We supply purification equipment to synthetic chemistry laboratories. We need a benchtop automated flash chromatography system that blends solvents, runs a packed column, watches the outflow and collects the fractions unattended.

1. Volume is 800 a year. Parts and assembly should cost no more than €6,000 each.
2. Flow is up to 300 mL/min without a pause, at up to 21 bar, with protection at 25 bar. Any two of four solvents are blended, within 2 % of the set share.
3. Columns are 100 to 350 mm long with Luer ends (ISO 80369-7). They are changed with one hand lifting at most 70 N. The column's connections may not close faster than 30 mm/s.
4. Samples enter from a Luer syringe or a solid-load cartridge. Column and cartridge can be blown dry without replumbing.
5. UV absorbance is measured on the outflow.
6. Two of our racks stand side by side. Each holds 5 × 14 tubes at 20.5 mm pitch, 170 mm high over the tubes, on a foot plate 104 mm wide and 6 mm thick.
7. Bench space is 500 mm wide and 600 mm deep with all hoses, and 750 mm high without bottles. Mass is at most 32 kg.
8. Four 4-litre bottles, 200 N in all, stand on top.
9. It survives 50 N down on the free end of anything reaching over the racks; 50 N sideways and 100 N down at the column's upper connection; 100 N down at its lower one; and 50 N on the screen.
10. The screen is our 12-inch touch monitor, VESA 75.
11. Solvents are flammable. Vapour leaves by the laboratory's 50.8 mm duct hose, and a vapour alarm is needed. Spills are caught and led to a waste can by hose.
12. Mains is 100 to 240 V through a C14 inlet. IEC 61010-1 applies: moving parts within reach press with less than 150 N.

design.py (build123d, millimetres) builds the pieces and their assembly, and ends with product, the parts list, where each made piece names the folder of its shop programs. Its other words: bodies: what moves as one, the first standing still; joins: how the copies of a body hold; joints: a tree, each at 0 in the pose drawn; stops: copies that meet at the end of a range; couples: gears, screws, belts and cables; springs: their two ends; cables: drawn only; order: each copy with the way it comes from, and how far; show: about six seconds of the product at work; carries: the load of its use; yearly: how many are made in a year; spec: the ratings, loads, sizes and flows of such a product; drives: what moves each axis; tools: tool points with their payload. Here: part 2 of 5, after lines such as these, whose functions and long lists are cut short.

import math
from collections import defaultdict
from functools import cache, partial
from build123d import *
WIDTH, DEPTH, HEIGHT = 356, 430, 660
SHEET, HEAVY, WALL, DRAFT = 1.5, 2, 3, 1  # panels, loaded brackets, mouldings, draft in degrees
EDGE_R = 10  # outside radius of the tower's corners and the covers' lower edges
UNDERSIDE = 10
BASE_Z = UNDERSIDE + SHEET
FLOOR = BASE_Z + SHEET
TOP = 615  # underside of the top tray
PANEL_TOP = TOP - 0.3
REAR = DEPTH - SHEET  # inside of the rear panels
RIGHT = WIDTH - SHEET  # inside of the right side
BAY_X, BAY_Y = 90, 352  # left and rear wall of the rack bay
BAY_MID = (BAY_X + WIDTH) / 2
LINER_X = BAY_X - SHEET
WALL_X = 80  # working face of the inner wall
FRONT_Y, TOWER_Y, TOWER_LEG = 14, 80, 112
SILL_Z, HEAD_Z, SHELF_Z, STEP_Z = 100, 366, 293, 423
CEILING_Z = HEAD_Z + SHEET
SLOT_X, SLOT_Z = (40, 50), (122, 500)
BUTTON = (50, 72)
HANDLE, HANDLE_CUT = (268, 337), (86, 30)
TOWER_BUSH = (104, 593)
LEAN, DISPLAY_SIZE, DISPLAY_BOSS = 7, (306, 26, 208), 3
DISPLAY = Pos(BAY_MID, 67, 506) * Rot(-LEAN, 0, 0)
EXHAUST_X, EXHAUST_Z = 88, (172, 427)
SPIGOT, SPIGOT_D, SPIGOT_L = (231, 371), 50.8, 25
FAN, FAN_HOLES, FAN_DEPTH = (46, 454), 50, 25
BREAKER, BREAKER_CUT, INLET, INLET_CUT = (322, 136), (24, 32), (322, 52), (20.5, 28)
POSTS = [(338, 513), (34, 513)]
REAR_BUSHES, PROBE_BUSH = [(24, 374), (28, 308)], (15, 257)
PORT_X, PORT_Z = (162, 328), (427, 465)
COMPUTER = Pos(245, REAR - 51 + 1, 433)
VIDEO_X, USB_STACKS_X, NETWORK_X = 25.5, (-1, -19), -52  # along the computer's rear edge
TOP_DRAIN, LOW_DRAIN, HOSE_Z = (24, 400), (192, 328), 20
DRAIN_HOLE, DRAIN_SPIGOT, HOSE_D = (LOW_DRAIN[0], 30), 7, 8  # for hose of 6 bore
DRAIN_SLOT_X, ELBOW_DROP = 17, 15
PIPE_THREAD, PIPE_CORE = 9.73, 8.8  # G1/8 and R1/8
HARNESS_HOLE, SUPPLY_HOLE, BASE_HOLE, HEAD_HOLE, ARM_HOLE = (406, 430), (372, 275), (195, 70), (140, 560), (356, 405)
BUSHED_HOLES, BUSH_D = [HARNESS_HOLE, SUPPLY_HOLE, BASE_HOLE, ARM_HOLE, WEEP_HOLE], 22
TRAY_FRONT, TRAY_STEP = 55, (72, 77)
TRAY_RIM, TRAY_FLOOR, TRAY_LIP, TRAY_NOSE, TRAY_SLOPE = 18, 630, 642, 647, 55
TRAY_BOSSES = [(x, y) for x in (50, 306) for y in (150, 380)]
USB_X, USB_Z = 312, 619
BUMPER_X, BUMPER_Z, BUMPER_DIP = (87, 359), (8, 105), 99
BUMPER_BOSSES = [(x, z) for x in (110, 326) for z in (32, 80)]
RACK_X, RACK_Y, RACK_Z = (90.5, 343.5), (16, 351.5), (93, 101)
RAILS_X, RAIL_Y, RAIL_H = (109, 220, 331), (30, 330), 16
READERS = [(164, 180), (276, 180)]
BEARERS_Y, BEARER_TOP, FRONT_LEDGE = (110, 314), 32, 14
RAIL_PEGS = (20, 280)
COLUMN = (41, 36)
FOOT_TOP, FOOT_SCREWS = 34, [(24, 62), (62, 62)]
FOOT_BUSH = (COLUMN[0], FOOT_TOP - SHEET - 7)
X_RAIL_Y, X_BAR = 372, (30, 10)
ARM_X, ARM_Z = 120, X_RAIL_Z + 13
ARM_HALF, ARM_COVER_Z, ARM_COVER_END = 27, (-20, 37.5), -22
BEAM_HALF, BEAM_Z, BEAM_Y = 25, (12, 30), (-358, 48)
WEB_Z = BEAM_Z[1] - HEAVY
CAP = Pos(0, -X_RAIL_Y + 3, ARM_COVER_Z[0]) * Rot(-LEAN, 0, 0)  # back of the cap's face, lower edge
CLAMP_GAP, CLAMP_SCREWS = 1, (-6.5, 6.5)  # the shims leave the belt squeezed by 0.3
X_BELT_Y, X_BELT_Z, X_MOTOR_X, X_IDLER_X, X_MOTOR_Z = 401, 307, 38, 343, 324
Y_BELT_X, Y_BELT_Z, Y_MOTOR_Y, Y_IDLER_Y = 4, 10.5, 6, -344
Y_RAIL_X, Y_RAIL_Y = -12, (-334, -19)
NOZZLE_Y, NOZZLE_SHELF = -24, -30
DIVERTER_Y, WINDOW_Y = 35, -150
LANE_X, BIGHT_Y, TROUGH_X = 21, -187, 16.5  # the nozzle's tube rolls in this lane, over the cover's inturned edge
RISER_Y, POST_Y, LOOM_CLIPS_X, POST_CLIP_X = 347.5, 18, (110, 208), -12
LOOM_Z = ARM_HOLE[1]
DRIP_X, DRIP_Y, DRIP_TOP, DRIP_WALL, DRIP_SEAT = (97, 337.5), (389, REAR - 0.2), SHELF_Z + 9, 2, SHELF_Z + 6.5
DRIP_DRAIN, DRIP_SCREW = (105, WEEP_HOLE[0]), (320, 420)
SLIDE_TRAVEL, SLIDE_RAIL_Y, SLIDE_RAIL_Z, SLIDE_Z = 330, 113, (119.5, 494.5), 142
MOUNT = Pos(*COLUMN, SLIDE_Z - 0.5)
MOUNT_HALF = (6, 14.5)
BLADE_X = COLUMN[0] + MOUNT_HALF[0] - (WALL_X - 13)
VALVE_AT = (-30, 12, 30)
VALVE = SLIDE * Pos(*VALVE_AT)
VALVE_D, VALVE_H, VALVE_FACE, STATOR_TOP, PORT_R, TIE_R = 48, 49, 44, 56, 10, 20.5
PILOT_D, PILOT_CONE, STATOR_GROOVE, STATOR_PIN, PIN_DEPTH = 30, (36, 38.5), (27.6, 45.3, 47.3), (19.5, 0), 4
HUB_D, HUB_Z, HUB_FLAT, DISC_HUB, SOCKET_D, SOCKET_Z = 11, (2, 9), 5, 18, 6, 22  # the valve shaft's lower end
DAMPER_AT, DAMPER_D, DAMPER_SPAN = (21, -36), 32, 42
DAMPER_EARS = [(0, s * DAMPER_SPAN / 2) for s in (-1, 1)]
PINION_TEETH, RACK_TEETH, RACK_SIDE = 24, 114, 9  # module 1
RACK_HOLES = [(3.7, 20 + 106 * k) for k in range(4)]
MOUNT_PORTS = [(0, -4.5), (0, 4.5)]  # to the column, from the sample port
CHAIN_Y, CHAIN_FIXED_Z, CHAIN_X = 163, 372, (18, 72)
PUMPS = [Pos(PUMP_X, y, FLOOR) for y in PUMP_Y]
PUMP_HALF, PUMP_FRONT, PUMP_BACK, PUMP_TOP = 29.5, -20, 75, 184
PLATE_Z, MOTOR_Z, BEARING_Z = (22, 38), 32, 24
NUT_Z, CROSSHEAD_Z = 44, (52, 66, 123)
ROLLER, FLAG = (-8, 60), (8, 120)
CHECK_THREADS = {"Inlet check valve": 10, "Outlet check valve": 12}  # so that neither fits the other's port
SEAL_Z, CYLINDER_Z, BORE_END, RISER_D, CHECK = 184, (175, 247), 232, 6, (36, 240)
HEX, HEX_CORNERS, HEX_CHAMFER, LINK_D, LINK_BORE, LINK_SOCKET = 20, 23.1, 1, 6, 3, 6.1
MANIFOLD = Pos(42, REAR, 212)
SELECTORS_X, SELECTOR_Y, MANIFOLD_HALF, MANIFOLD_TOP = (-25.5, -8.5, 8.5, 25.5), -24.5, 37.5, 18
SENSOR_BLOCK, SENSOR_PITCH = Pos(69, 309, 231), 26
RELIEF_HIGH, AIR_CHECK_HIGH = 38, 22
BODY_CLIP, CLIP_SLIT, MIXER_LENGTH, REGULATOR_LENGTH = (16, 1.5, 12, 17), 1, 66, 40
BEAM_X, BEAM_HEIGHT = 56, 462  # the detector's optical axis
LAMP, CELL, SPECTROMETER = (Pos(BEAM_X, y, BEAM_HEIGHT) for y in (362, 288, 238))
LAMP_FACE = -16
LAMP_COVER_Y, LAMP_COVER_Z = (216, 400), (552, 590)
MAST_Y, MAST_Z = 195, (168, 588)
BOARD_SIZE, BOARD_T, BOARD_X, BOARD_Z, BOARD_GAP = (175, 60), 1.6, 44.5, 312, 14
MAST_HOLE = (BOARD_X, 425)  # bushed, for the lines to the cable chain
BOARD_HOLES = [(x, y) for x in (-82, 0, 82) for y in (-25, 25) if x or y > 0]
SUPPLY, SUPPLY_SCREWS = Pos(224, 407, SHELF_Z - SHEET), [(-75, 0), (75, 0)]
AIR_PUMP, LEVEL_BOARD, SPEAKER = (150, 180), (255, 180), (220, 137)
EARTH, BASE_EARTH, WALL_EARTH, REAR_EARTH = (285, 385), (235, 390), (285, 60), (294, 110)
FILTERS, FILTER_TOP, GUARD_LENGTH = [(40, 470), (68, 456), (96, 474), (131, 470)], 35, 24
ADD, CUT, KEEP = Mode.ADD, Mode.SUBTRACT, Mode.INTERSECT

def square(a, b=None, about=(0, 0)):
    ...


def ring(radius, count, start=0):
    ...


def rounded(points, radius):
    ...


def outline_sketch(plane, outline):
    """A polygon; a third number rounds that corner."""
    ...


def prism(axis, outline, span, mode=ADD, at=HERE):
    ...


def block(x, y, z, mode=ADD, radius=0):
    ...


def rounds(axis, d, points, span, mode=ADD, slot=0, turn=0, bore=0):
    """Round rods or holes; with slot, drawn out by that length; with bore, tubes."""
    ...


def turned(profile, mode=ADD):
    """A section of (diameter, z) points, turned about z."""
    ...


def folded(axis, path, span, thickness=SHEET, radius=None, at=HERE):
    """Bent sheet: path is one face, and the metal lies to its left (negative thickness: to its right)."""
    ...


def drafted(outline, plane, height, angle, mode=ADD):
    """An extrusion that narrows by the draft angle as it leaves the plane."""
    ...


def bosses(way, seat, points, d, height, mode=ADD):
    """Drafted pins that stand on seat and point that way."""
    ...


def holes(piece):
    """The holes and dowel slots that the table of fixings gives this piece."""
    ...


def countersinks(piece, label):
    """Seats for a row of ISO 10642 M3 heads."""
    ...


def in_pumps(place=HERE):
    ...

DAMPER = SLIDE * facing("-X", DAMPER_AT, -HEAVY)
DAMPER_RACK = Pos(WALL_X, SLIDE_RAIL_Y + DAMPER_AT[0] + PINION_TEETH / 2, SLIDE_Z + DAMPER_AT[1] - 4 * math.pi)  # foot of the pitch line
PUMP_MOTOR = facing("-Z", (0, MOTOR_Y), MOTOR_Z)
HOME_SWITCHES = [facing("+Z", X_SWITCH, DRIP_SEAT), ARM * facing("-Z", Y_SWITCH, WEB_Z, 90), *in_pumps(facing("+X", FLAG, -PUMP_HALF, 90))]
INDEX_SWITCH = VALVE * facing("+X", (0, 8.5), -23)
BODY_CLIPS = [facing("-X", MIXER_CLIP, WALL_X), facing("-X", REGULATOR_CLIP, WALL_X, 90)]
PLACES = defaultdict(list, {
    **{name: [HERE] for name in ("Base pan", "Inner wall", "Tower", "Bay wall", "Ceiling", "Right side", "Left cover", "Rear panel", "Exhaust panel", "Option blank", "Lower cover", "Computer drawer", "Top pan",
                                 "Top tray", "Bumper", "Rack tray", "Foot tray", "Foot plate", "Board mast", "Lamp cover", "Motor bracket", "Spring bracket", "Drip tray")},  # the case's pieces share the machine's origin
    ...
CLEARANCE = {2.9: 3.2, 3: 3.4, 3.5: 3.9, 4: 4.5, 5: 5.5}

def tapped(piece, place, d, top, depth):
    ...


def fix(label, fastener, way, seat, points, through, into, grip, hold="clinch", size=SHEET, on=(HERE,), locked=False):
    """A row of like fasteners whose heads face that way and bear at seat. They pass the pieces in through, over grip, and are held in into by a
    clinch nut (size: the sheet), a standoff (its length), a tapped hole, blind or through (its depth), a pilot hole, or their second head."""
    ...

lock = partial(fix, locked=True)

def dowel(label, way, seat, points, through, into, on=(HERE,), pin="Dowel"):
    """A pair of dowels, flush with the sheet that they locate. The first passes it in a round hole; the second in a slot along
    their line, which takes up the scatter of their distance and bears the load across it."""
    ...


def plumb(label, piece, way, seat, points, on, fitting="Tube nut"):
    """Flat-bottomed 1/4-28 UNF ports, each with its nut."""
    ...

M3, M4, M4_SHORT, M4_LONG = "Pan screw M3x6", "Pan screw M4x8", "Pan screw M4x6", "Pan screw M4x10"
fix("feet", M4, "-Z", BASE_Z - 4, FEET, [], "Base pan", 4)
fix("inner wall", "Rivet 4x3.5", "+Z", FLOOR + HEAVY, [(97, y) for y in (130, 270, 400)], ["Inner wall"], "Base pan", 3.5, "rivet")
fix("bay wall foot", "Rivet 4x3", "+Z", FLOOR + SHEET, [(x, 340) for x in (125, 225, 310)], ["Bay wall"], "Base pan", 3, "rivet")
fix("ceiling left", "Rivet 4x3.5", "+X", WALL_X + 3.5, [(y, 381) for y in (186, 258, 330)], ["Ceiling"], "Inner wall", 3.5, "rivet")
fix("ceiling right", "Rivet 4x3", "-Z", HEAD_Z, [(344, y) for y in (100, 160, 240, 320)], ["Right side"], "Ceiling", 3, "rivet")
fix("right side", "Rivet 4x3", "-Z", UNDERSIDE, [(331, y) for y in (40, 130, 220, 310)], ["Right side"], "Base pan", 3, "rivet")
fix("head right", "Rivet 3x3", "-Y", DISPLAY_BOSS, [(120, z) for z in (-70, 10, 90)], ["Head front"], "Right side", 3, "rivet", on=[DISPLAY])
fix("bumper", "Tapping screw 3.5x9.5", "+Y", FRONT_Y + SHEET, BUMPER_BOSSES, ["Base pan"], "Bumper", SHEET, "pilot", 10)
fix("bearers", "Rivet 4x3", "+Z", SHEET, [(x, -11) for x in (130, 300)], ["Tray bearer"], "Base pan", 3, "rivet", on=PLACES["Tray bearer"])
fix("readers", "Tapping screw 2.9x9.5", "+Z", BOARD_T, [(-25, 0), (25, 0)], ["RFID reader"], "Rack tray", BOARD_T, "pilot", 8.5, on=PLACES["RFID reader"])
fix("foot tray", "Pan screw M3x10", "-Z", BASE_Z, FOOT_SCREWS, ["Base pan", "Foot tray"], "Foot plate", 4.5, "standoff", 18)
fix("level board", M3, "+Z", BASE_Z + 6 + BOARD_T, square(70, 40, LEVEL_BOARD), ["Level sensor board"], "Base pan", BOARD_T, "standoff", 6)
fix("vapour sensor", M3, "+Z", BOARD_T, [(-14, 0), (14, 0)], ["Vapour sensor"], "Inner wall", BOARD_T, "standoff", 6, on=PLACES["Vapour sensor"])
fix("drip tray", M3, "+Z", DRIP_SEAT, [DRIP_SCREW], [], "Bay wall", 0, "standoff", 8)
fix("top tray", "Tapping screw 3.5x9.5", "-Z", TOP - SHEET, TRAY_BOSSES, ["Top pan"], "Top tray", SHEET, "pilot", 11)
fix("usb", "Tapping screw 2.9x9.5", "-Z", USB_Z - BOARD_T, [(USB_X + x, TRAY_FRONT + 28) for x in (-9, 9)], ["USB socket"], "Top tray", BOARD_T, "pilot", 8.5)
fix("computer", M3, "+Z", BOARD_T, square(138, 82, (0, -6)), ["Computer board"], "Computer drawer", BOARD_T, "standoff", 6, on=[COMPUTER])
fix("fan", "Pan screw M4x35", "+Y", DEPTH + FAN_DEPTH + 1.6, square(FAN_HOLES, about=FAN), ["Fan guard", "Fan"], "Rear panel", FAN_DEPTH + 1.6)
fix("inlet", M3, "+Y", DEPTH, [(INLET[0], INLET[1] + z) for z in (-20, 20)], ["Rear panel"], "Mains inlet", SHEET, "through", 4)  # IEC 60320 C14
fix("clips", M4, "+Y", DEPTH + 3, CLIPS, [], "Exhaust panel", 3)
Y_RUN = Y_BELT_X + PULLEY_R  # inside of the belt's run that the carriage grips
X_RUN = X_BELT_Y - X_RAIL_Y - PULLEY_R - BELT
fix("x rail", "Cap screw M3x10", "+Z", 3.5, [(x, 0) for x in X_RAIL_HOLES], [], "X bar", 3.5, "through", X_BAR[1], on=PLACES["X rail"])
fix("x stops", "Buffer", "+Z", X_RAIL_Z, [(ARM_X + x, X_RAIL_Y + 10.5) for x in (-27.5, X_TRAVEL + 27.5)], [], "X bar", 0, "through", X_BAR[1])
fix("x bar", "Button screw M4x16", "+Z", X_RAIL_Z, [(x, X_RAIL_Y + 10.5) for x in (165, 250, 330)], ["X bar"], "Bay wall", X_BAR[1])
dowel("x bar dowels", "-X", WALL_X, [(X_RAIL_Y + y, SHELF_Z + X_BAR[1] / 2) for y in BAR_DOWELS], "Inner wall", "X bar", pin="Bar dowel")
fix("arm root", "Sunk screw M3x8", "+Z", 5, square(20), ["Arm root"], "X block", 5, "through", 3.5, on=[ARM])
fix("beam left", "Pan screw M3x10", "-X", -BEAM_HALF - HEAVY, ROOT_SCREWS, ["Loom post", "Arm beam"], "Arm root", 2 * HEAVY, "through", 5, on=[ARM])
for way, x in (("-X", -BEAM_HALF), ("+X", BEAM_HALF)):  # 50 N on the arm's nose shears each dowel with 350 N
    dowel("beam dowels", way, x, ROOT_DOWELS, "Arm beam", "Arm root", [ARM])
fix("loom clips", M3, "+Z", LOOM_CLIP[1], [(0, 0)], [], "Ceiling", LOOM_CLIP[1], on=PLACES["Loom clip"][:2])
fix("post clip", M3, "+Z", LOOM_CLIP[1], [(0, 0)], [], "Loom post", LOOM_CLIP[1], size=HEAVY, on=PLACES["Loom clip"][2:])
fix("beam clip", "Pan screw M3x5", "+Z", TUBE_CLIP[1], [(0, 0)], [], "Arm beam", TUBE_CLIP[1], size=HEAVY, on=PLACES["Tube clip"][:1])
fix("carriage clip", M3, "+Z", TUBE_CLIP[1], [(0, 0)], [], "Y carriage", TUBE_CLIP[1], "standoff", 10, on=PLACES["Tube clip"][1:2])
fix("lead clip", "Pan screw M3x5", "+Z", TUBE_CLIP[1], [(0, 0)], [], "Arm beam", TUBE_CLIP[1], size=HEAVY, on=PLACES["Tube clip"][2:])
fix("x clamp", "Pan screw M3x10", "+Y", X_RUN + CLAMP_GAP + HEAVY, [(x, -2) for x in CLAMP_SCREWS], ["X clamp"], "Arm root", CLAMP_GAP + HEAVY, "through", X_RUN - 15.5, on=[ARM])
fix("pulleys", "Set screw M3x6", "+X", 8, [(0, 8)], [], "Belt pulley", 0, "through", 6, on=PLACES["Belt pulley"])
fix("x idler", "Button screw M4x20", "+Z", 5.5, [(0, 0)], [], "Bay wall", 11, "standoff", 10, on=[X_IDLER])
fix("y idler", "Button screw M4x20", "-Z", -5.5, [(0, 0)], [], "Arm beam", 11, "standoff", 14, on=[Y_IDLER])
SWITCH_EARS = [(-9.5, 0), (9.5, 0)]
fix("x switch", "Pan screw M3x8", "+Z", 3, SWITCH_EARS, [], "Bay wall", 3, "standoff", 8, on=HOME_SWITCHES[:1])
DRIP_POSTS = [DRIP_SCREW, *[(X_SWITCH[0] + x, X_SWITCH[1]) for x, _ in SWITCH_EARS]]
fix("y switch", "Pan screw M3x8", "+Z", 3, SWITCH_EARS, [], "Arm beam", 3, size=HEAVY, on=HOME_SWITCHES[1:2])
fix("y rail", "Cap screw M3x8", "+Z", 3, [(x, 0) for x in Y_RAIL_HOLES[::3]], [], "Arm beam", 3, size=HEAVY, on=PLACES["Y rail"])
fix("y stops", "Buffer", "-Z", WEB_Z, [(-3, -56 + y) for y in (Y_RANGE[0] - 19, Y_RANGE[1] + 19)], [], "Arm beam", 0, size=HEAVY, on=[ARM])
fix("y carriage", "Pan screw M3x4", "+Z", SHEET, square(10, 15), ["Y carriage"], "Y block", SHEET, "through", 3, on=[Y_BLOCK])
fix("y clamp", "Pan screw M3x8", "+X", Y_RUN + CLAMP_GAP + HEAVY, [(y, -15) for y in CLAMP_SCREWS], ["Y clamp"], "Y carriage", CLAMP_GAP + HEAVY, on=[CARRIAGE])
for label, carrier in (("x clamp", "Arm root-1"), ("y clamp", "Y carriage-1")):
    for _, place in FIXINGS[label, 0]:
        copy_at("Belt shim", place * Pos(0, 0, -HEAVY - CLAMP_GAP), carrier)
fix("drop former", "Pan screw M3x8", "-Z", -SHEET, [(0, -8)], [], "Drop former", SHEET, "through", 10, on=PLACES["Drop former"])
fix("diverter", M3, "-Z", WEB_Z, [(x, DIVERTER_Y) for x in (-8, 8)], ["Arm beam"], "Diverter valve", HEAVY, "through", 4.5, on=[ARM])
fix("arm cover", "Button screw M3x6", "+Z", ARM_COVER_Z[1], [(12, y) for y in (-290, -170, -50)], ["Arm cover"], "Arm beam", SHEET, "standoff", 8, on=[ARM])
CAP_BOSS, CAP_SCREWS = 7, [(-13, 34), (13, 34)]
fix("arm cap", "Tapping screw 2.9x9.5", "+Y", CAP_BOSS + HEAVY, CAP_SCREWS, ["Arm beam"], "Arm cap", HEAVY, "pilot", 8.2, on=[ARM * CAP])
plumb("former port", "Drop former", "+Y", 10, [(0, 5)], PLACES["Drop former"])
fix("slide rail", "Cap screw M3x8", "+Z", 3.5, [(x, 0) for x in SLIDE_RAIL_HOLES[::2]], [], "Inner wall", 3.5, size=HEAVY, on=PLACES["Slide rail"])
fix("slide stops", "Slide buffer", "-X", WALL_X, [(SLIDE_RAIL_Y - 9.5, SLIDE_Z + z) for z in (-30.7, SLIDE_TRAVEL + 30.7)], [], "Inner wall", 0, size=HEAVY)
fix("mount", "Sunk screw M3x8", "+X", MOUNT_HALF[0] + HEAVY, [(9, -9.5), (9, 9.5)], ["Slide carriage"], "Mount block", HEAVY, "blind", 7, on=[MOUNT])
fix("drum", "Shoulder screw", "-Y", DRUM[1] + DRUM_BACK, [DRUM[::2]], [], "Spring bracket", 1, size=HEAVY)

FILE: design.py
fix("damper", M3, "+Z", HEAVY, DAMPER_EARS, ["Damper"], "Slide carriage", HEAVY, size=HEAVY, on=[DAMPER])
fix("damper rack", "Button screw M3x14", "-X", -RACK_SIDE, RACK_HOLES, ["Damper rack"], "Inner wall", RACK_SIDE, size=HEAVY, on=[DAMPER_RACK])
fix("chain anchor", "Pan screw M3x8", "-X", WALL_X - 2, [(CHAIN_Y, CHAIN_FIXED_Z + z) for z in (6, 16)], ["Chain anchor"], "Inner wall", 2, size=HEAVY)
fix("chain end", "Pan screw M3x8", "+Y", CHAIN_Y - 6, [(CHAIN_X[0], SLIDE_Z - 24 + z) for z in (4, 12)], ["Chain end"], "Slide carriage", 2, size=HEAVY)
lock("valve motor", "Button screw M3x6", "+Z", 0, ring(13, 4, 45), ["Slide carriage"], "Valve motor", HEAVY, "through", 5, on=[VALVE])
fix("index disc", "Set screw M3x4", "-X", -DISC_HUB / 2, [(0, 5)], [], "Index disc", 0, "through", 4.5, on=[VALVE])
fix("valve", "Cap screw M3x60", "+Z", STATOR_TOP, ring(TIE_R, 4, 45), ["Valve stator", "Valve body"], "Slide carriage", STATOR_TOP, size=HEAVY, on=[VALVE])
fix("index switch", "Pan screw M3x8", "-Z", 0, SWITCH_EARS, [], "Valve body", 3, "through", 8, on=[INDEX_SWITCH])
plumb("valve ports", "Valve stator", "+Z", STATOR_TOP, ring(PORT_R, 6)[1:], [VALVE])
plumb("air port", "Valve stator", "+Z", STATOR_TOP, ring(PORT_R, 6)[:1], [VALVE], None)
plumb("air check", "Air check valve", "+Z", AIR_CHECK_HIGH, [(0, 0)], PLACES["Air check valve"])
tapped("Valve body", PLACES["Weep nipple"][0], 5, 0, (VALVE_D - PILOT_D) / 2 + 0.5)
plumb("mount port", "Mount block", "+Y", 22, MOUNT_PORTS, [MOUNT])
plumb("luer port", "Mount block", "+Z", MOUNT_HALF[1], [(0, 0)], [MOUNT], None)
plumb("luer spike", "Mount block", "-Z", -MOUNT_HALF[1], [(0, 0)], [MOUNT], None)
plumb("lower fitting", "Lower fitting", "+Y", HEX / 2, [(0, -7)], PLACES["Lower fitting"])

# Pumps
for way, x, cheek in (("-X", -PUMP_HALF - SHEET, "Pump housing"), ("+X", PUMP_HALF + SHEET, "Pump side")):
    lock("bearing plate" + way, M4, way, x, [(12, 27), (60, 27)], [cheek], "Bearing plate", SHEET, "blind", 8, on=PUMPS)
    lock("cylinder plate" + way, M4, way, x, [(y, PUMP_TOP - 9) for y in (-9, 30)], [cheek], "Cylinder plate", SHEET, "blind", 8, on=PUMPS)
    dowel("bearing dowels" + way, way, x, [(-13, 27), (50, 27)], cheek, "Bearing plate", PUMPS)
    dowel("cylinder dowels" + way, way, x, [(y, PUMP_TOP - 9) for y in (-1, 22)], cheek, "Cylinder plate", PUMPS)
lock("pump", M4_SHORT, "-X", PUMP_HALF, [(30, PUMP_TOP + 7), (66, 13)], ["Pump side"], "Inner wall", SHEET, "standoff", 6, on=PUMPS)
fix("retainer", "Pan screw M3x20", "-Z", PLATE_Z[0], [(15, -8), (-15, -8)], ["Bearing plate"], "Bearing retainer", 16, "through", 3, on=PUMPS)
fix("ball nut", "Button screw M4x16", "-Z", NUT_Z, [(-16, 0), (16, 0)], ["Ball nut"], "Crosshead", 8, "blind", 9.5, on=PUMPS)
fix("roller", "Guide roller", "-X", -27, [ROLLER], [], "Crosshead", 0, "blind", 7, on=PUMPS)
fix("keeper", "Button screw M3x6", "+Z", CROSSHEAD_Z[2] + SHEET, [(-11, 0), (11, 0)], ["Piston keeper"], "Crosshead", SHEET, "blind", 5.5, on=PUMPS)
fix("seal", "Button screw M4x8", "+Z", SEAL_Z + 5.8, [(0, 0)], [], "Piston", 0.8, "blind", 8.5, on=PUMPS)
fix("pump motor", "Cap screw M4x16", "+Z", 10, square(47.14), [], "Pump motor", 10, "through", 7, on=in_pumps(PUMP_MOTOR))  # NEMA 23
fix("small pulley", "Set screw M3x4", "+X", 6.7, [(0, 7.8)], [], "Small pulley", -1, "through", 5, on=PLACES["Small pulley"])
fix("large pulley", "Set screw M3x6", "+X", 8.5, [(0, -8)], [], "Large pulley", -1.5, "through", 7.5, on=PLACES["Large pulley"])
fix("pump switch", "Pan screw M3x8", "+Z", 3, SWITCH_EARS, [], "Pump housing", 3, on=HOME_SWITCHES[2:])
tapped("Cylinder plate", PLACES["Weep nipple"][1], 5, 0, 6.5)
for check in CHECK_THREADS:
    plumb(check, check, "+Z", 12, [(0, 0)], PLACES[check])

# Left bay
fix("manifold block", M4_LONG, "+Y", SHEET, [(-17, 12), (17, 12)], ["Rear panel"], "Manifold", SHEET, "blind", 9.5, on=[MANIFOLD])
fix("selectors", "Cap screw M3x14", "+Z", 8, [(0, -12), (0, 12)], ["Selector valve"], "Manifold", 8, "blind", 7, on=PLACES["Selector valve"])
plumb("inlets", "Manifold", "+Y", 0, [(x, 0) for x in SELECTORS_X], [MANIFOLD])
plumb("filters", "Inlet filter", "+Z", FILTER_TOP, [(0, 0)], PLACES["Inlet filter"])
plumb("manifold", "Manifold", "-Y", -41, [(0, 0)], [MANIFOLD])
for way, x in (("-X", -MANIFOLD_HALF), ("+X", MANIFOLD_HALF)):
    plumb("gallery", "Manifold", way, x, [(SELECTOR_Y - 3.5, 0)], [MANIFOLD], "Port plug")
fix("sensor block", "Cap screw M4x30", "-X", -11, [(-8, -7), (8, -7)], ["Sensor block"], "Inner wall", 22, size=HEAVY, on=[SENSOR_BLOCK])
for way, y in (("-Y", -24), ("+Y", 24)):
    plumb("sensor" + way, "Sensor block", way, y, [(0, 0)], [SENSOR_BLOCK])
plumb("relief port", "Sensor block", "-Z", -12, [(0, 0)], [SENSOR_BLOCK], None)
plumb("relief", "Relief valve", "+Z", RELIEF_HIGH, [(0, 0)], PLACES["Relief valve"])
CLIP_TABS = 2 * BODY_CLIP[1] + CLIP_SLIT
fix("body clips", "Pan screw M3x10", "+Z", CLIP_TABS, [(0, 0)], [], "Inner wall", CLIP_TABS, size=HEAVY, on=BODY_CLIPS)
for piece, length in (("Static mixer", MIXER_LENGTH), ("Back-pressure regulator", REGULATOR_LENGTH)):
    for way, z in (("-Z", -length / 2), ("+Z", length / 2)):
        plumb(piece + way, piece, way, z, [(0, 0)], PLACES[piece])
tapped("Lamp housing", PLACES["Lamp window"][0], 10, 0, 6.5)
fix("lamp housing", "Cap screw M4x45", "-X", LAMP_FACE, [(-20, 27), (20, -27)], ["Lamp housing"], "Inner wall", WALL_X - BEAM_X - LAMP_FACE, size=HEAVY, on=[LAMP])
lock("lamp", "Pan screw M3x8", "-X", LAMP_FACE - 2, ring(20.5, 3), ["Lamp"], "Lamp housing", 2, "blind", 7, on=[LAMP])
fix("flow cell", "Cap screw M3x40", "-X", -10, [(-8, -10), (8, 10)], ["Flow cell"], "Inner wall", WALL_X - BEAM_X + 10, size=HEAVY, on=[CELL])
for way, z in (("-Z", -14), ("+Z", 14)):
    plumb("cell" + way, "Flow cell", way, z, [(0, 0)], [CELL])
for way, y in (("-Y", -12), ("+Y", 12)):
    plumb("window" + way, "Flow cell", way, y, [(0, 0)], [CELL], None)
fix("spectrometer", M3, "-X", -14, [(-4, 4), (-4, 26)], [], "Spectrometer", HEAVY, "through", 5, on=[SPECTROMETER])
fix("spectrometer bracket", M3, "-X", WALL_X - BEAM_X - HEAVY, [(-8, 53), (4, 53)], ["Spectrometer bracket"], "Inner wall", HEAVY, size=HEAVY, on=[SPECTROMETER])
lock("lamp supply", M3, "-Z", -SHEET, [(-15, -80), (15, 80)], ["Lamp cover"], "Lamp supply", SHEET, "through", 5, on=PLACES["Lamp supply"])
fix("lamp board", M3, "+Z", BOARD_T, square(40, 112), ["Lamp board"], "Lamp cover", BOARD_T, "standoff", 8, on=PLACES["Lamp board"])
lock("lamp cover", M4_SHORT, "-X", WALL_X - SHEET, [(240, 541), (391, 541)], ["Lamp cover"], "Inner wall", SHEET, size=HEAVY)
lock("mast", M4, "-X", WALL_X - HEAVY, [(MAST_Y + 12, z) for z in (185, 412, 570)], ["Board mast"], "Inner wall", HEAVY, size=HEAVY)
fix("control board", "Board spacer", "+Z", BOARD_T, BOARD_HOLES, [], "Board mast", BOARD_T, "standoff", 6, on=PLACES["Control board"])
fix("motor board", M3, "+Z", BOARD_T, BOARD_HOLES, [], "Motor board", BOARD_T, "own", on=PLACES["Motor board"])


# ---------------------------------------------------------------- case: sheet metal


def make_base_pan():
    with BuildPart() as pan:
        prism("Z", [(16, 24, 3), (BAY_X, 24), (BAY_X, FRONT_Y + 3), (345, FRONT_Y + 3), (345, REAR - 3), (13, REAR - 3), (13, TOWER_Y), (16, TOWER_Y)], (BASE_Z, FLOOR))
        folded("X", [(FRONT_Y + FRONT_LEDGE, RACK_Z[0]), (FRONT_Y, RACK_Z[0]), (FRONT_Y, BASE_Z), (30, BASE_Z)], (92, 344))  # its ledge carries the rack tray's front
        folded("Y", [(10, 20), (10, BASE_Z), (30, BASE_Z)], (116, 404))
        for span in ((16, 76), (250, 304)):
            folded("X", [(410, BASE_Z), (REAR, BASE_Z), (REAR, 32)], span)
        rounds("Z", 4, [EARTH, BASE_EARTH], (BASE_Z, FLOOR), CUT)
        holes("Base pan")
    return pan.part


def make_inner_wall():
    x, top = (WALL_X, WALL_X + HEAVY), TOP - SHEET
    with BuildPart() as wall:
        block(x, (TOWER_Y + SHEET + 4, REAR - 4), (FLOOR + 4, top))
        folded("Z", [(59, TOWER_Y + SHEET), (x[1], TOWER_Y + SHEET), (x[1], 100)], (40, top), HEAVY)
        folded("Z", [(x[0], 400), (x[0], REAR), (106, REAR)], (154, 498), -HEAVY)
        folded("Y", [(x[0], 40), (x[0], FLOOR), (106, FLOOR)], (116, 412), HEAVY)
        for centre, size in (((X_BELT_Y, X_BELT_Z), (20, 10)), (HEAD_HOLE, (24, 70))):
            prism("X", rounded(square(*size, centre), 2), x, CUT)
        rounds("X", BUSH_D, BUSHED_HOLES, x, CUT)
        holes("Inner wall")
    return wall.part


def make_tower():
    left, right = SHEET, LINER_X
    with BuildPart() as tower:
        folded("Z", [(left, TOWER_LEG), (left, TOWER_Y), (right, TOWER_Y), (right, TOWER_LEG)], (20.5, PANEL_TOP), radius=EDGE_R - SHEET)
        block((left, left + SHEET), (100, 130), (572, PANEL_TOP))
        folded("X", [(TOWER_Y, 40), (TOWER_Y, FLOOR), (100, FLOOR)], (15, 75))
        front = (TOWER_Y, TOWER_Y + SHEET)
        prism("Y", rounded(square(SLOT_X[1] - SLOT_X[0], SLOT_Z[1] - SLOT_Z[0], (sum(SLOT_X) / 2, sum(SLOT_Z) / 2)), 2), front, CUT)
        rounds("Y", 2, [(29, 112)], front, CUT, slot=16)
        rounds("Y", 9, [FOOT_BUSH], front, CUT)
        rounds("X", 9, [TOWER_BUSH], (left, left + SHEET), CUT)
        holes("Tower")
    return tower.part


def make_bay_wall():
    """Left and rear wall of the rack bay; its top flange is the shelf of the X axis."""
    back, bottom, top = BAY_Y + SHEET, 18.5, SHELF_Z - 3
    with BuildPart() as wall:
        folded("Z", [(LINER_X, 300), (LINER_X, back), (RIGHT - 3, back)], (bottom, top), -SHEET)
        prism("X", [(FRONT_Y + 0.2, bottom), (back - 3, bottom), (back - 3, CEILING_Z - 0.2), (TOWER_Y + EDGE_R, CEILING_Z - 0.2), (TOWER_Y + EDGE_R, SILL_Z, 2), (FRONT_Y + 0.2, SILL_Z)], (LINER_X, BAY_X))
        folded("Z", [(300, BAY_Y), (RIGHT, BAY_Y), (RIGHT, REAR - SHEET), (337, REAR - SHEET)], (150, top - 2))
        folded("X", [(BAY_Y, 250), (BAY_Y, SHELF_Z), (426, SHELF_Z)], (94, 350), -SHEET)
        rounds("Z", 12, [DRIP_DRAIN], (top, SHELF_Z), CUT)
        block((94, 112), (420, 426), (top, SHELF_Z), CUT)  # passes the inner wall's nuts
        folded("X", [(330, FLOOR), (back, FLOOR), (back, 40)], (110, 322))
        rounds("Y", 4, [(333, 145), (333, 259)], (BAY_Y, back), CUT)
        rounds("Y", 14, [DRAIN_HOLE], (BAY_Y, back), CUT)
        rounds("Y", 4, [WALL_EARTH], (BAY_Y, back), CUT)
        rounds("X", 22, [BASE_HOLE], (LINER_X, BAY_X), CUT)
        holes("Bay wall")
    return wall.part


def make_ceiling():
    left, right, z = WALL_X + HEAVY, RIGHT - SHEET - 0.1, (CEILING_Z, CEILING_Z + SHEET)
    with BuildPart() as ceiling:
        prism("Z", [(BAY_X + 1, TOWER_Y + 3), (right, TOWER_Y + 3), (right, 343), (left + 3, 343), (left + 3, TOWER_LEG + 10), (BAY_X + 1, TOWER_LEG + 10)], z)
        folded("X", [(TOWER_Y, 412), (TOWER_Y, z[0]), (100, z[0])], (BAY_X + 4, right))
        folded("X", [(300, z[0]), (RISER_Y, z[0]), (RISER_Y, STEP_Z), (421, STEP_Z)], (left + 5, right))
        folded("Y", [(left, 390), (left, z[0]), (100, z[0])], (176, 340))
        rounds("Z", 3, [(SPEAKER[0] + x, SPEAKER[1] + y) for x, y in [(0, 0), *ring(7, 6), *ring(14, 12)]], z, CUT)
        holes("Ceiling")
    return ceiling.part


def make_head_front():
    """Carries the display."""
    left, face = LINER_X - BAY_MID, DISPLAY_BOSS
    with BuildPart() as front:
        folded("Z", [(130, face), (left, face), (left, 58)], (-92, 107), -SHEET)
        folded("X", [(face, 0), (face, -95), (24, -95)], (left + 5, 130))
        rounds("Y", 30, [(0, 0)], (face, face + SHEET), CUT)
        holes("Head front")
    return front.part


def make_right_side():
    lean = math.radians(LEAN)
    edge = lambda z: DISPLAY.position.Y + 7.5 / math.cos(lean) + (z - DISPLAY.position.Z) * math.tan(lean)
    front, back, low, sill = FRONT_Y + 0.2, REAR - 3, UNDERSIDE + EDGE_R, SILL_Z - 6
    with BuildPart() as side:
        prism("X", [(front, low), (back, low), (back, PANEL_TOP), (edge(PANEL_TOP), PANEL_TOP), (edge(HEAD_Z), HEAD_Z, 5), (TOWER_Y + 2, HEAD_Z), (TOWER_Y + 2, HEAD_Z + 4), (338, HEAD_Z + 4), (338, HEAD_Z),
                    (BAY_Y, HEAD_Z, 12), (BAY_Y, sill), (front, sill)], (RIGHT, WIDTH))
        folded("Y", [(322, UNDERSIDE), (WIDTH, UNDERSIDE), (WIDTH, 60)], (front, back), radius=EDGE_R - SHEET)
        folded("Y", [(WIDTH, 60), (WIDTH, SILL_Z), (344, SILL_Z)], (front, BAY_Y - 2), radius=4.5)
        folded("Y", [(334, HEAD_Z), (WIDTH, HEAD_Z), (WIDTH, 400)], (TOWER_Y + 4, 336))
        folded("Z", [(WIDTH, 400), (WIDTH, REAR), (326, REAR)], (24, 523))
        block((326, 338), (back, REAR), (24, 400), CUT)
        folded("Z", [(110, 4.5), (WIDTH - BAY_MID, 4.5), (WIDTH - BAY_MID, 20)], (-88, 104), at=DISPLAY)
        rounds("X", 17, [BUTTON], (RIGHT, WIDTH), CUT)
        rounds("Y", 6.6, POSTS[:1], (back, REAR), CUT)
        holes("Right side")
    return side.part


def make_left_cover():
    with BuildPart() as cover:
        block((0, SHEET), (TOWER_Y + EDGE_R + 1, DEPTH), (UNDERSIDE + EDGE_R, PANEL_TOP))
        folded("Y", [(0, 60), (0, UNDERSIDE), (24, UNDERSIDE)], (TOWER_LEG - 10, REAR - 3), radius=EDGE_R - SHEET)
        prism("X", rounded(square(*HANDLE_CUT, HANDLE), 2), (0, SHEET), CUT)
        rounds("X", 15, [TOWER_BUSH], (0, SHEET), CUT)
        rounds("X", 3.5, [(110, 467), (130, 467)], (0, SHEET), CUT)
        holes("Left cover")
    return cover.part


def make_rear_panel():
    left, right, y = SHEET + 3, RIGHT - 0.5, (REAR, DEPTH)
    drain = DRAIN_SLOT_X
    with BuildPart() as panel:
        prism("Y", [(left, BASE_Z, 5), (LOW_DRAIN[0] - 7, BASE_Z), (LOW_DRAIN[0] - 7, 34), (104, 34, 4), (104, 132, 4), (284, 132, 4), (284, 34, 4), (LOW_DRAIN[0] + 7, 34), (LOW_DRAIN[0] + 7, BASE_Z), (right, BASE_Z, 9),
                    (right, EXHAUST_Z[0]), (EXHAUST_X, EXHAUST_Z[0]), (EXHAUST_X, EXHAUST_Z[1]), (PORT_X[0] + 7, EXHAUST_Z[1]), (PORT_X[0] + 7, 451.5), (PORT_X[1] - 7, 451.5), (PORT_X[1] - 7, EXHAUST_Z[1]),
                    (right, EXHAUST_Z[1]), (right, PANEL_TOP), (343, PANEL_TOP), (343, 550), (322, 550, 2), (322, 505), (114, 505), (114, PANEL_TOP),
                    (drain + 5, PANEL_TOP), (drain + 5, 592, 4), (drain - 5, 592, 4), (drain - 5, PANEL_TOP), (left, PANEL_TOP)], y)
        folded("Z", [(SHEET, 408), (SHEET, DEPTH), (10, DEPTH)], (21, PANEL_TOP), -SHEET)
        for centre, size in ((BREAKER, BREAKER_CUT), (INLET, INLET_CUT)):
            prism("Y", square(*size, centre), y, CUT)
        rounds("Y", 54, [FAN], y, CUT)
        rounds("Y", 6.6, POSTS, y, CUT)
        rounds("Y", 4, [REAR_EARTH], y, CUT)
        rounds("Y", 9, REAR_BUSHES, y, CUT)
        rounds("Y", 14, [PROBE_BUSH], y, CUT)
        rounds("Y", 11, [(MANIFOLD.position.X + x, MANIFOLD.position.Z) for x in SELECTORS_X], y, CUT)
        holes("Rear panel")
    return panel.part


def make_exhaust_panel():
    with BuildPart() as panel:
        block((EXHAUST_X + 0.5, RIGHT - 0.5), (REAR, DEPTH), (EXHAUST_Z[0] + 0.5, EXHAUST_Z[1] - 0.7))
        rounds("Y", SPIGOT_D - 2 * SHEET, [SPIGOT], (REAR, DEPTH), CUT)
        holes("Exhaust panel")
    return panel.part


def make_spigot_flange():
    with BuildPart() as flange:
        rounds("Z", 80, [(0, 0)], (0, SHEET), bore=SPIGOT_D + 0.2)
    return flange.part


def make_exhaust_spigot():
    """For 2 inch duct hose."""
    with BuildPart() as spigot:
        rounds("Z", SPIGOT_D, [(0, 0)], (0, SPIGOT_L), bore=SPIGOT_D - 2 * SHEET)
    return spigot.part


def make_option_blank():
    with BuildPart() as blank:
        prism("Y", rounded([(99, 501), (324, 501), (324, 526), (349, 526), (349, 613), (99, 613)], 2), (REAR - SHEET, REAR))
        holes("Option blank")
    return blank.part


def make_lower_cover():
    x = LOW_DRAIN[0]
    with BuildPart() as cover:
        prism("Y", [(77, FLOOR, 2), (x - 6, FLOOR), (x - 6, HOSE_Z + 6, 5), (x + 6, HOSE_Z + 6, 5), (x + 6, FLOOR), (303, FLOOR, 2), (303, 151, 2), (77, 151, 2)], (DEPTH, DEPTH + SHEET))
        holes("Lower cover")
    return cover.part


def make_computer_drawer():
    y, x, z = (DEPTH, DEPTH + SHEET), COMPUTER.position.X, COMPUTER.position.Z + BOARD_T
    with BuildPart() as drawer:
        prism("Y", [(PORT_X[0], PORT_Z[0] + 3), (PORT_X[1], PORT_Z[0] + 3), (PORT_X[1], PORT_Z[1], 2), (PORT_X[0], PORT_Z[1], 2)], y)
        folded("X", [(322, PORT_Z[0]), (y[1], PORT_Z[0]), (y[1], 450)], (PORT_X[0] + 8, PORT_X[1] - 8))
        prism("Y", rounded(square(32, 11, (x + VIDEO_X, z + 6.5)), 3), y, CUT)
        for at in [(x + u, z + v) for u in USB_STACKS_X for v in (4.2, 12.7)]:
            prism("Y", square(13.5, 6.5, at), y, CUT)
        prism("Y", square(13, 11, (x + NETWORK_X, z + 7)), y, CUT)
        holes("Computer drawer")
    return drawer.part


def make_top_pan():
    z = (TOP - SHEET, TOP)
    with BuildPart() as pan:
        folded("Y", [(SHEET, 596), (SHEET, TOP), (RIGHT, TOP), (RIGHT, 596)], (140, 406), -SHEET)
        block((SHEET + 3, RIGHT - 3), (132, 424), z)
        rounds("Z", 20, [TOP_DRAIN], z, CUT)
        holes("Top pan")
    return pan.part


def make_tray_bearer():
    """With the base's ledge, the two carry the rack tray to within 5 of its rim all round: 60 N on the rim doesn't tip it."""
    top = RACK_Z[0] - FLOOR
    with BuildPart() as bearer:
        folded("X", [(-20, 0), (SHEET, 0), (SHEET, 10)], (116, 324))
        folded("X", [(0, 5), (0, top), (BEARER_TOP, top)], (RACK_X[0] + 1.5, RACK_X[1] - 0.5), -SHEET)
        rounds("Z", 17, [(LOW_DRAIN[0], LOW_DRAIN[1] - BEARERS_Y[1])], (top - SHEET, top), CUT)
        rounds("Y", 40, [(x, top / 2) for x in (160, 220, 280)], (0, SHEET), CUT)
        holes("Tray bearer")
    return bearer.part


FOOT_OUTLINE = [(1, 8, 8), (86.5, 8, 3), (86.5, TOWER_Y - 0.3, 3), (1, TOWER_Y - 0.3, 3)]


def make_foot_plate():
    z = (FOOT_TOP - SHEET, FOOT_TOP)
    with BuildPart() as plate:
        prism("Z", FOOT_OUTLINE, z)
        rounds("Z", 10.3, [COLUMN], z, CUT)
        holes("Foot plate")
    return plate.part


def make_board_mast():
    with BuildPart() as mast:
        folded("Z", [(10, MAST_Y - 20), (10, MAST_Y), (WALL_X, MAST_Y), (WALL_X, MAST_Y + 21)], MAST_Z, HEAVY)
        rounds("Y", 20, [(BOARD_X, z) for z in (196, 520)], (MAST_Y, MAST_Y + HEAVY), CUT)
        rounds("Y", BUSH_D, [MAST_HOLE], (MAST_Y, MAST_Y + HEAVY), CUT)
        holes("Board mast")
    return mast.part


def make_lamp_cover():
    low, high = LAMP_COVER_Z
    with BuildPart() as cover:
        folded("Y", [(12, high), (12, low), (WALL_X - SHEET, low), (WALL_X - SHEET, low - 19)], LAMP_COVER_Y)
        holes("Lamp cover")
    return cover.part

# ---------------------------------------------------------------- case: mouldings


def top_tray_skin(inset):
    """The top tray as one solid; set in by its wall, the room under it."""
    w, (step_x, step_y) = inset, TRAY_STEP
    rise = (HEIGHT - TRAY_NOSE) / TRAY_SLOPE
    with BuildPart() as skin:
        drafted([(w, step_y + w, 6 - w), (step_x + w, step_y + w, 3 + w), (step_x + w, TRAY_FRONT + w, 6 - w), (WIDTH - w, TRAY_FRONT + w, 6 - w), (WIDTH - w, DEPTH - w, 5 - w), (w, DEPTH - w, 5 - w)],
                Plane.XY.offset(TOP), HEIGHT - w - TOP, DRAFT)
        for front, span in ((step_y, (-1, 40)), (TRAY_FRONT, (300, WIDTH + 1))):
            prism("X", [(front - 5, TRAY_NOSE - w - 5 * rise), (front + TRAY_SLOPE + 10, HEIGHT - w + 10 * rise), (front - 5, HEIGHT + 10)], span, CUT)
        well = [(TRAY_RIM - w, step_y + 14 - w, 6 + w), (step_x + 14 - w, step_y + 14 - w, 9 - w), (step_x + 14 - w, TRAY_FRONT + 14 - w, 6 + w), (WIDTH - TRAY_RIM + w, TRAY_FRONT + 14 - w, 6 + w),
                (WIDTH - TRAY_RIM + w, DEPTH - TRAY_RIM + w, 6 + w), (TRAY_RIM - w, DEPTH - TRAY_RIM + w, 6 + w)]
        drafted([(x, -y, r) for x, y, r in well], Plane((0, 0, HEIGHT + 1), x_dir=(1, 0, 0), z_dir=(0, 0, -1)), HEIGHT + 1 - TRAY_FLOOR + w, DRAFT, CUT)
        fillet(skin.faces().filter_by(Plane.XY).sort_by(Axis.Z)[1].edges(), 3 + w)
        a, b = 26 - w, WIDTH - 26 + w
        prism("Y", [(a - 5, HEIGHT + 2), (a, TRAY_LIP - w, 3 + w), (b, TRAY_LIP - w, 3 + w), (b + 5, HEIGHT + 2)], (TRAY_FRONT - 1, step_y + 30), CUT)
        if not inset:
            fillet([edge for edge in skin.edges() if edge.bounding_box().min.Z > TRAY_NOSE and (edge.center().Y > DEPTH / 2 or edge.length > 30)], 1.5)
    return skin.part


def make_top_tray():
    under = TRAY_FLOOR - WALL
    with BuildPart() as tray:
        add(top_tray_skin(0))
        add(top_tray_skin(WALL), mode=CUT)
        bosses("-Z", under + 1, TRAY_BOSSES, 8, under + 1 - TOP)
        bosses("-Z", under + 1, [TOP_DRAIN], 16, under + 1 - TOP)
        bosses("-Z", under + 1, [(USB_X + x, TRAY_FRONT + 28) for x in (-9, 9)], 6.5, under + 1 - USB_Z)
        for y in (180, 240, 300, 350):  # ribs that stand on the pan
            drafted(square(300, 2.2, (WIDTH / 2, -y)), Plane((0, 0, under + 1), x_dir=(1, 0, 0), z_dir=(0, 0, -1)), under + 1 - TOP, DRAFT)
        top_drain(CUT)
        prism("Y", usb_notch(), (TRAY_FRONT - 1, TRAY_FRONT + WALL + 1), CUT)
        holes("Top tray")
    return tray.part


def top_drain(mode):
    rounds("Z", PIPE_CORE, [TOP_DRAIN], (TOP, TRAY_FLOOR), mode)


def usb_notch():
    return [(USB_X - 10, TOP), (USB_X + 10, TOP), (USB_X + 9.3, USB_Z + 9), (USB_X - 9.3, USB_Z + 9)]


def bumper_skin(inset):
    w, (left, right), (low, high) = inset, BUMPER_X, BUMPER_Z
    with BuildPart() as skin:
        drafted([(left + w, low + w, 14 - w), (right - w, low + w, 14 - w), (right - w, high - w, 8 - w), (right - 20 + w / 2, high - w, 7 - w), (right - 28 + w / 2, BUMPER_DIP - w, 5 + w),
                 (left + 28 - w / 2, BUMPER_DIP - w, 5 + w), (left + 20 - w / 2, high - w, 7 - w), (left + w, high - w, 8 - w)], Plane.XZ.offset(-FRONT_Y), FRONT_Y - w, DRAFT)
        fillet(skin.faces().sort_by(Axis.Y)[0].edges(), 5 - w)
    return skin.part


def make_bumper():
    with BuildPart() as bumper:
        add(bumper_skin(0))
        add(bumper_skin(WALL), mode=CUT)
        bosses("+Y", WALL - 1, BUMPER_BOSSES, 7, FRONT_Y - WALL + 1)
        holes("Bumper")
    return bumper.part


def low_drain(mode):
    bosses("-Z", RACK_Z[0] + WALL, [LOW_DRAIN], 4.5, WALL + 14, mode)


def make_rack_tray():
    """A drained pan of conductive plastic; the rails are welded on, so that only the drain passes its floor."""
    (left, right), (front, back), (low, high) = RACK_X, RACK_Y, RACK_Z
    down = Plane((0, 0, high), x_dir=(1, 0, 0), z_dir=(0, 0, -1))
    with BuildPart() as tray:
        for w, mode in ((0, ADD), (WALL, CUT)):
            drafted(rounded([(left + w, -front - w), (right - w, -front - w), (right - w, -back + w), (left + w, -back + w)], 5 - w), down, high - low - w, 2 * DRAFT, mode)
            fillet(tray.faces().filter_by(Plane.XY).sort_by(Axis.Z)[w > 0].edges(), 4 - w)
        bosses("-Z", low + 1, [LOW_DRAIN], DRAIN_SPIGOT, 15)
        bosses("-Z", low + 1, [(x + u, y) for x, y in READERS for u in (-25, 25)], 6.5, 8)
        bosses("+Z", low + WALL - 1, [(x, RAIL_Y[0] + y) for x in RAILS_X for y in RAIL_PEGS], 2.8, 5)
        low_drain(CUT)
        holes("Rack tray")
    return tray.part


RAIL_SECTION = [(-9, 0), (9, 0), (9, 3), (3, 3), (3, RAIL_H - 3.5), (7.5, RAIL_H - 3.5), (7.5, RAIL_H), (-7.5, RAIL_H), (-7.5, RAIL_H - 3.5), (-3, RAIL_H - 3.5), (-3, 3), (-9, 3)]


def make_rack_rail():
    with BuildPart() as rail:
        prism("Y", RAIL_SECTION, (0, RAIL_Y[1] - RAIL_Y[0]))
        rounds("Z", 3, [(0, y) for y in RAIL_PEGS], (0, 5), CUT)
    return rail.part


def drip_holes(mode):
    bosses("-Z", SHELF_Z + DRIP_WALL, [DRIP_DRAIN], 4.5, DRIP_WALL + 14, mode)
    bosses("-Z", DRIP_SEAT, DRIP_POSTS, 4.5, DRIP_SEAT - SHELF_Z, mode)


def make_drip_tray():
    """Lies under the diverter's whole travel and over the mains supply. Domes cover the supply's screws, and the standoffs pass in chimneys."""
    (left, right), (front, back), step = DRIP_X, DRIP_Y, (107, REAR - 2.5)
    down = Plane((0, 0, DRIP_TOP), x_dir=(1, 0, 0), z_dir=(0, 0, -1))
    screws = [tuple((SUPPLY * Pos(*p)).position)[:2] for p in SUPPLY_SCREWS]
    with BuildPart() as tray:
        for w, mode in ((0, ADD), (DRIP_WALL, CUT)):
            outline = [(left + w, front + w, 3 - w), (right - w, front + w, 3 - w), (right - w, back - w, 3 - w), (step[0] + 8 + w / 4, back - w), (step[0] + w / 4, step[1] - w), (left + w, step[1] - w, 3 - w)]
            drafted([(x, -y, *radius) for x, y, *radius in outline], down, DRIP_TOP - SHELF_Z - w, DRAFT, mode)
        bosses("+Z", SHELF_Z + 1, DRIP_POSTS, 8.5, DRIP_SEAT - SHELF_Z - 1)
        bosses("+Z", SHELF_Z + 1, screws, 13.5, 5)
        bosses("+Z", SHELF_Z, screws, 9.5, 4, CUT)
        bosses("-Z", SHELF_Z + 1, [DRIP_DRAIN], DRAIN_SPIGOT, 15)
        drip_holes(CUT)
    return tray.part


def foot_tray_skin(inset):
    w, top = inset, FOOT_TOP - SHEET
    (left, front, nose), (right, _, corner), (_, back, _), _ = FOOT_OUTLINE
    with BuildPart() as skin:
        loft([outline_sketch(Plane.XY.offset(z), [(left + w + s, front + w + s, nose - w), (right - w - u, front + w + s, corner + 1 - w), (right - w - u, back - w - u, corner + 1 - w), (left + w + s, back - w - u, corner + 1 - w)])
              for z, s, u in ((FLOOR + w, 7 - w / 2, 0.8), (FLOOR + 6.5, 2.5, 0.4), (top, 0, 0))], ruled=True)
    return skin.part


def foot_notch():
    return [(COLUMN[0] - 5.5, FLOOR + 7), (COLUMN[0] + 5.5, FLOOR + 7), (COLUMN[0] + 6.5, FOOT_TOP - SHEET), (COLUMN[0] - 6.5, FOOT_TOP - SHEET)]


def make_foot_tray():
    with BuildPart() as tray:
        add(foot_tray_skin(0))
        add(foot_tray_skin(WALL), mode=CUT)
        prism("Y", foot_notch(), (TOWER_Y - 5, TOWER_Y), CUT)
        holes("Foot tray")
    return tray.part


def make_arm_cap():
    high = (ARM_COVER_Z[1] - ARM_COVER_Z[0]) / math.cos(math.radians(LEAN))
    inward = Plane((0, -1, 0), x_dir=(1, 0, 0), z_dir=(0, 1, 0))
    with BuildPart() as cap:
        drafted(rounded(square(2 * ARM_HALF, high, (0, high / 2)), 3), Plane.XZ, WALL, 2 * DRAFT)
        fillet(cap.faces().sort_by(Axis.Y)[0].edges(), 1)
        for x in (-24.2, 24.2):  # tongues that centre it in the cover
            drafted(square(2, 40, (x, -high / 2)), inward, 5, DRAFT)
        bosses("+Y", -1, CAP_SCREWS, 6.5, CAP_BOSS + 1)
        holes("Arm cap")
    return cap.part


# ---------------------------------------------------------------- collector


def make_x_bar():
    with BuildPart() as bar:
        block((WALL_X + HEAVY, 353), (-X_BAR[0] / 2, X_BAR[0] / 2), (0, X_BAR[1]))
        holes("X bar")
    return bar.part


def make_motor_bracket():
    """The slots tension the X belt."""
    z = (X_MOTOR_Z - HEAVY, X_MOTOR_Z)
    with BuildPart() as bracket:
        folded("Y", [(8, 362), (8, z[0]), (WALL_X, z[0]), (WALL_X, 382)], (X_BELT_Y - 22, X_BELT_Y + 22), HEAVY)
        rounds("Z", 22.3, [(X_MOTOR_X, X_BELT_Y)], z, CUT, slot=3)
        rounds("Z", CLEARANCE[3], square(31, about=(X_MOTOR_X, X_BELT_Y)), z, CUT, slot=3)
        holes("Motor bracket")
    return bracket.part


def make_arm_root():
    half = BEAM_HALF - HEAVY
    with BuildPart() as root:
        block((-half, half), (-13.5, X_RUN), (0, 24), radius=1)
        block((-half + 5, half - 5), (-13.5, X_RUN), (5, 24), CUT)
        block((-12, 12), (15.5, X_RUN), (-12.5, 0), radius=1)
        holes("Arm root")
        countersinks("Arm root", "arm root")
    return root.part


def make_x_clamp():
    with BuildPart() as clamp:
        prism("Y", rounded(square(24, 15.5, (0, -4.75)), 1), (X_RUN + CLAMP_GAP, X_RUN + CLAMP_GAP + HEAVY))
        holes("X clamp")
    return clamp.part


def make_arm_beam():
    """A channel with a tab for the cap in front and the X flag behind."""
    low, top = BEAM_Z
    web = (WEB_Z, top)
    tab = [(CAP * Pos(0, CAP_BOSS, z)).position for z in (26, 60)]
    corner = tab[0].Y + (top - tab[0].Z) * math.tan(math.radians(LEAN))
    with BuildPart() as beam:
        folded("Y", [(-BEAM_HALF, low), (-BEAM_HALF, top), (BEAM_HALF, top), (BEAM_HALF, low)], (BEAM_Y[0] + 8, 22), -HEAVY)
        block((-21, 21), (BEAM_Y[0] + 7, BEAM_Y[1] - 4), web)
        folded("X", [(tab[0].Y, tab[0].Z), (corner, top), (-300, top)], (-19, 19), -HEAVY)
        folded("X", [(0, top), (BEAM_Y[1], top), (BEAM_Y[1], -10)], (12, 20), -HEAVY)
        block((-21, 10), (BEAM_Y[1] - 5, BEAM_Y[1]), web)
        rounds("Z", 22.3, [(Y_BELT_X, Y_MOTOR_Y)], web, CUT, slot=2, turn=90)
        rounds("Z", CLEARANCE[3], square(26, about=(Y_BELT_X, Y_MOTOR_Y)), web, CUT, slot=2, turn=90)
        block((13, BEAM_HALF), (WINDOW_Y - 10, WINDOW_Y + 12), (top - 7, top), CUT)
        holes("Arm beam")
    return beam.part


def make_loom_post():
    """Holds the moving end of the arm's wires and tubes."""
    top = LOOM_Z - ARM_Z + 6
    with BuildPart() as post:
        folded("Z", [(-BEAM_HALF, -6), (-BEAM_HALF, POST_Y - HEAVY), (POST_CLIP_X + 8, POST_Y - HEAVY)], (top - 27, top), HEAVY)
        block((-BEAM_HALF - HEAVY, -BEAM_HALF), (-6, 13), (BEAM_Z[0], top))
        holes("Loom post")
    return post.part


def make_arm_cover():
    """Its inturned right edge is the trough for the nozzle's tube."""
    low, top = ARM_COVER_Z
    with BuildPart() as cover:
        folded("Y", [(-ARM_HALF, low), (-ARM_HALF, top), (ARM_HALF, top), (ARM_HALF, low), (TROUGH_X, low)], (-X_RAIL_Y, ARM_COVER_END), -SHEET)
        nose = CAP.position.Y + 0.1
        knee = nose + (top - 3 - low) * math.tan(math.radians(LEAN))
        prism("X", [(-X_RAIL_Y - 1, low), (nose + 0.4, low), (nose + 0.4, low + 3), (knee + 0.4, top - 3), (knee + 0.4, top), (-X_RAIL_Y - 1, top)], (-ARM_HALF, ARM_HALF), CUT)
        rounds("X", 3.5, [(120 - X_RAIL_Y, 29)], (ARM_HALF - SHEET, ARM_HALF), CUT)
        holes("Arm cover")
    return cover.part


def make_y_carriage():
    with BuildPart() as carriage:
        folded("Y", [(Y_RAIL_X - 11, 0), (Y_RUN, 0), (Y_RUN, -20)], (-12, 12), -SHEET)
        folded("Y", [(Y_RUN, -19), (Y_RUN, NOZZLE_SHELF), (-7, NOZZLE_SHELF)], (NOZZLE_Y - 15, -14), -SHEET)
        block((Y_RUN - SHEET, Y_RUN), (-15, 12), (NOZZLE_SHELF + 3, -19))
        rounds("Z", CLEARANCE[3], [(0, NOZZLE_Y - 4)], (NOZZLE_SHELF, NOZZLE_SHELF + SHEET), CUT, slot=11, turn=90)
        holes("Y carriage")
    return carriage.part


def make_y_clamp():
    """Belt clamp and home flag."""
    with BuildPart() as clamp:
        prism("X", [(-12, -20, 1), (12, -20, 1), (12, 3, 1), (-21, 3, 1), (-21, -2.5, 1), (-12, -2.5)], (Y_RUN + CLAMP_GAP, Y_RUN + CLAMP_GAP + HEAVY))
        holes("Y clamp")
    return clamp.part


def make_drop_former():
    with BuildPart() as former:
        block((-6, 6), (-12, 10), (0, 10), radius=1)
        rounds("Y", 1.5, [(0, 5)], (-0.5, 3), CUT)
        turned([(0, 0), (4.6, 0), (4.6, 0.7), (3, 0.7), (3, 3.5), (2.8, 3.5), (2.8, 4.1), (0, 4.1)], CUT)
        rounds("Z", 1.5, [(0, 0)], (0, 5.5), CUT)
        holes("Drop former")
    return former.part


def make_drop_nozzle():
    """Its collar is shut in between drop former and carriage."""
    with BuildPart() as nozzle:
        turned([(1.6, -11.5), (2.2, -11.5), (3.03, -8), (3.03, 0), (4.5, 0), (4.5, 0.7), (3.03, 0.7), (3.03, 3), (2.6, 3.5), (1.6, 3.5)])
    return nozzle.part


# ---------------------------------------------------------------- column slide and injection valve


def make_slide_carriage():
    """Its blade passes the tower's slot."""
    tip, blade, ear = COLUMN[1] - 9 - SLIDE_RAIL_Y, (BLADE_X, BLADE_X + HEAVY), DAMPER_AT[1] - DAMPER_SPAN / 2 - 6
    with BuildPart() as carriage:
        prism("X", [(-18, -42), (11, -42, 2), (11, ear, 4), (38, ear, 4), (38, VALVE_AT[2] - 4), (-18, VALVE_AT[2] - 4)], (-HEAVY, 0))
        folded("Z", [(BLADE_X + HEAVY, tip), (BLADE_X + HEAVY, -22), (0, -22), (0, 0)], (-42, 24), HEAVY)
        prism("X", [(tip, -42), (-30, -42), (-30, -15, 2), (tip, -15)], blade, CUT)
        prism("X", [(tip, 14), (tip + 31, 14), (tip + 31, 16), (-30, 16, 2), (-30, 24), (tip, 24)], blade, CUT)
        folded("Y", [(0, 0), (0, VALVE_AT[2]), (-56, VALVE_AT[2])], (-14, 38), HEAVY)
        folded("Z", [(0, 0), (0, CHAIN_Y - 8 - SLIDE_RAIL_Y), (-58, CHAIN_Y - 8 - SLIDE_RAIL_Y)], (-28, -4), HEAVY)
        rounds("X", 8.2, [DAMPER_AT], (-HEAVY, 0), CUT)
        rounds("Z", 16.2, [VALVE_AT[:2]], (VALVE_AT[2] - HEAVY, VALVE_AT[2]), CUT)
        holes("Slide carriage")
        countersinks("Slide carriage", "mount")
    return carriage.part
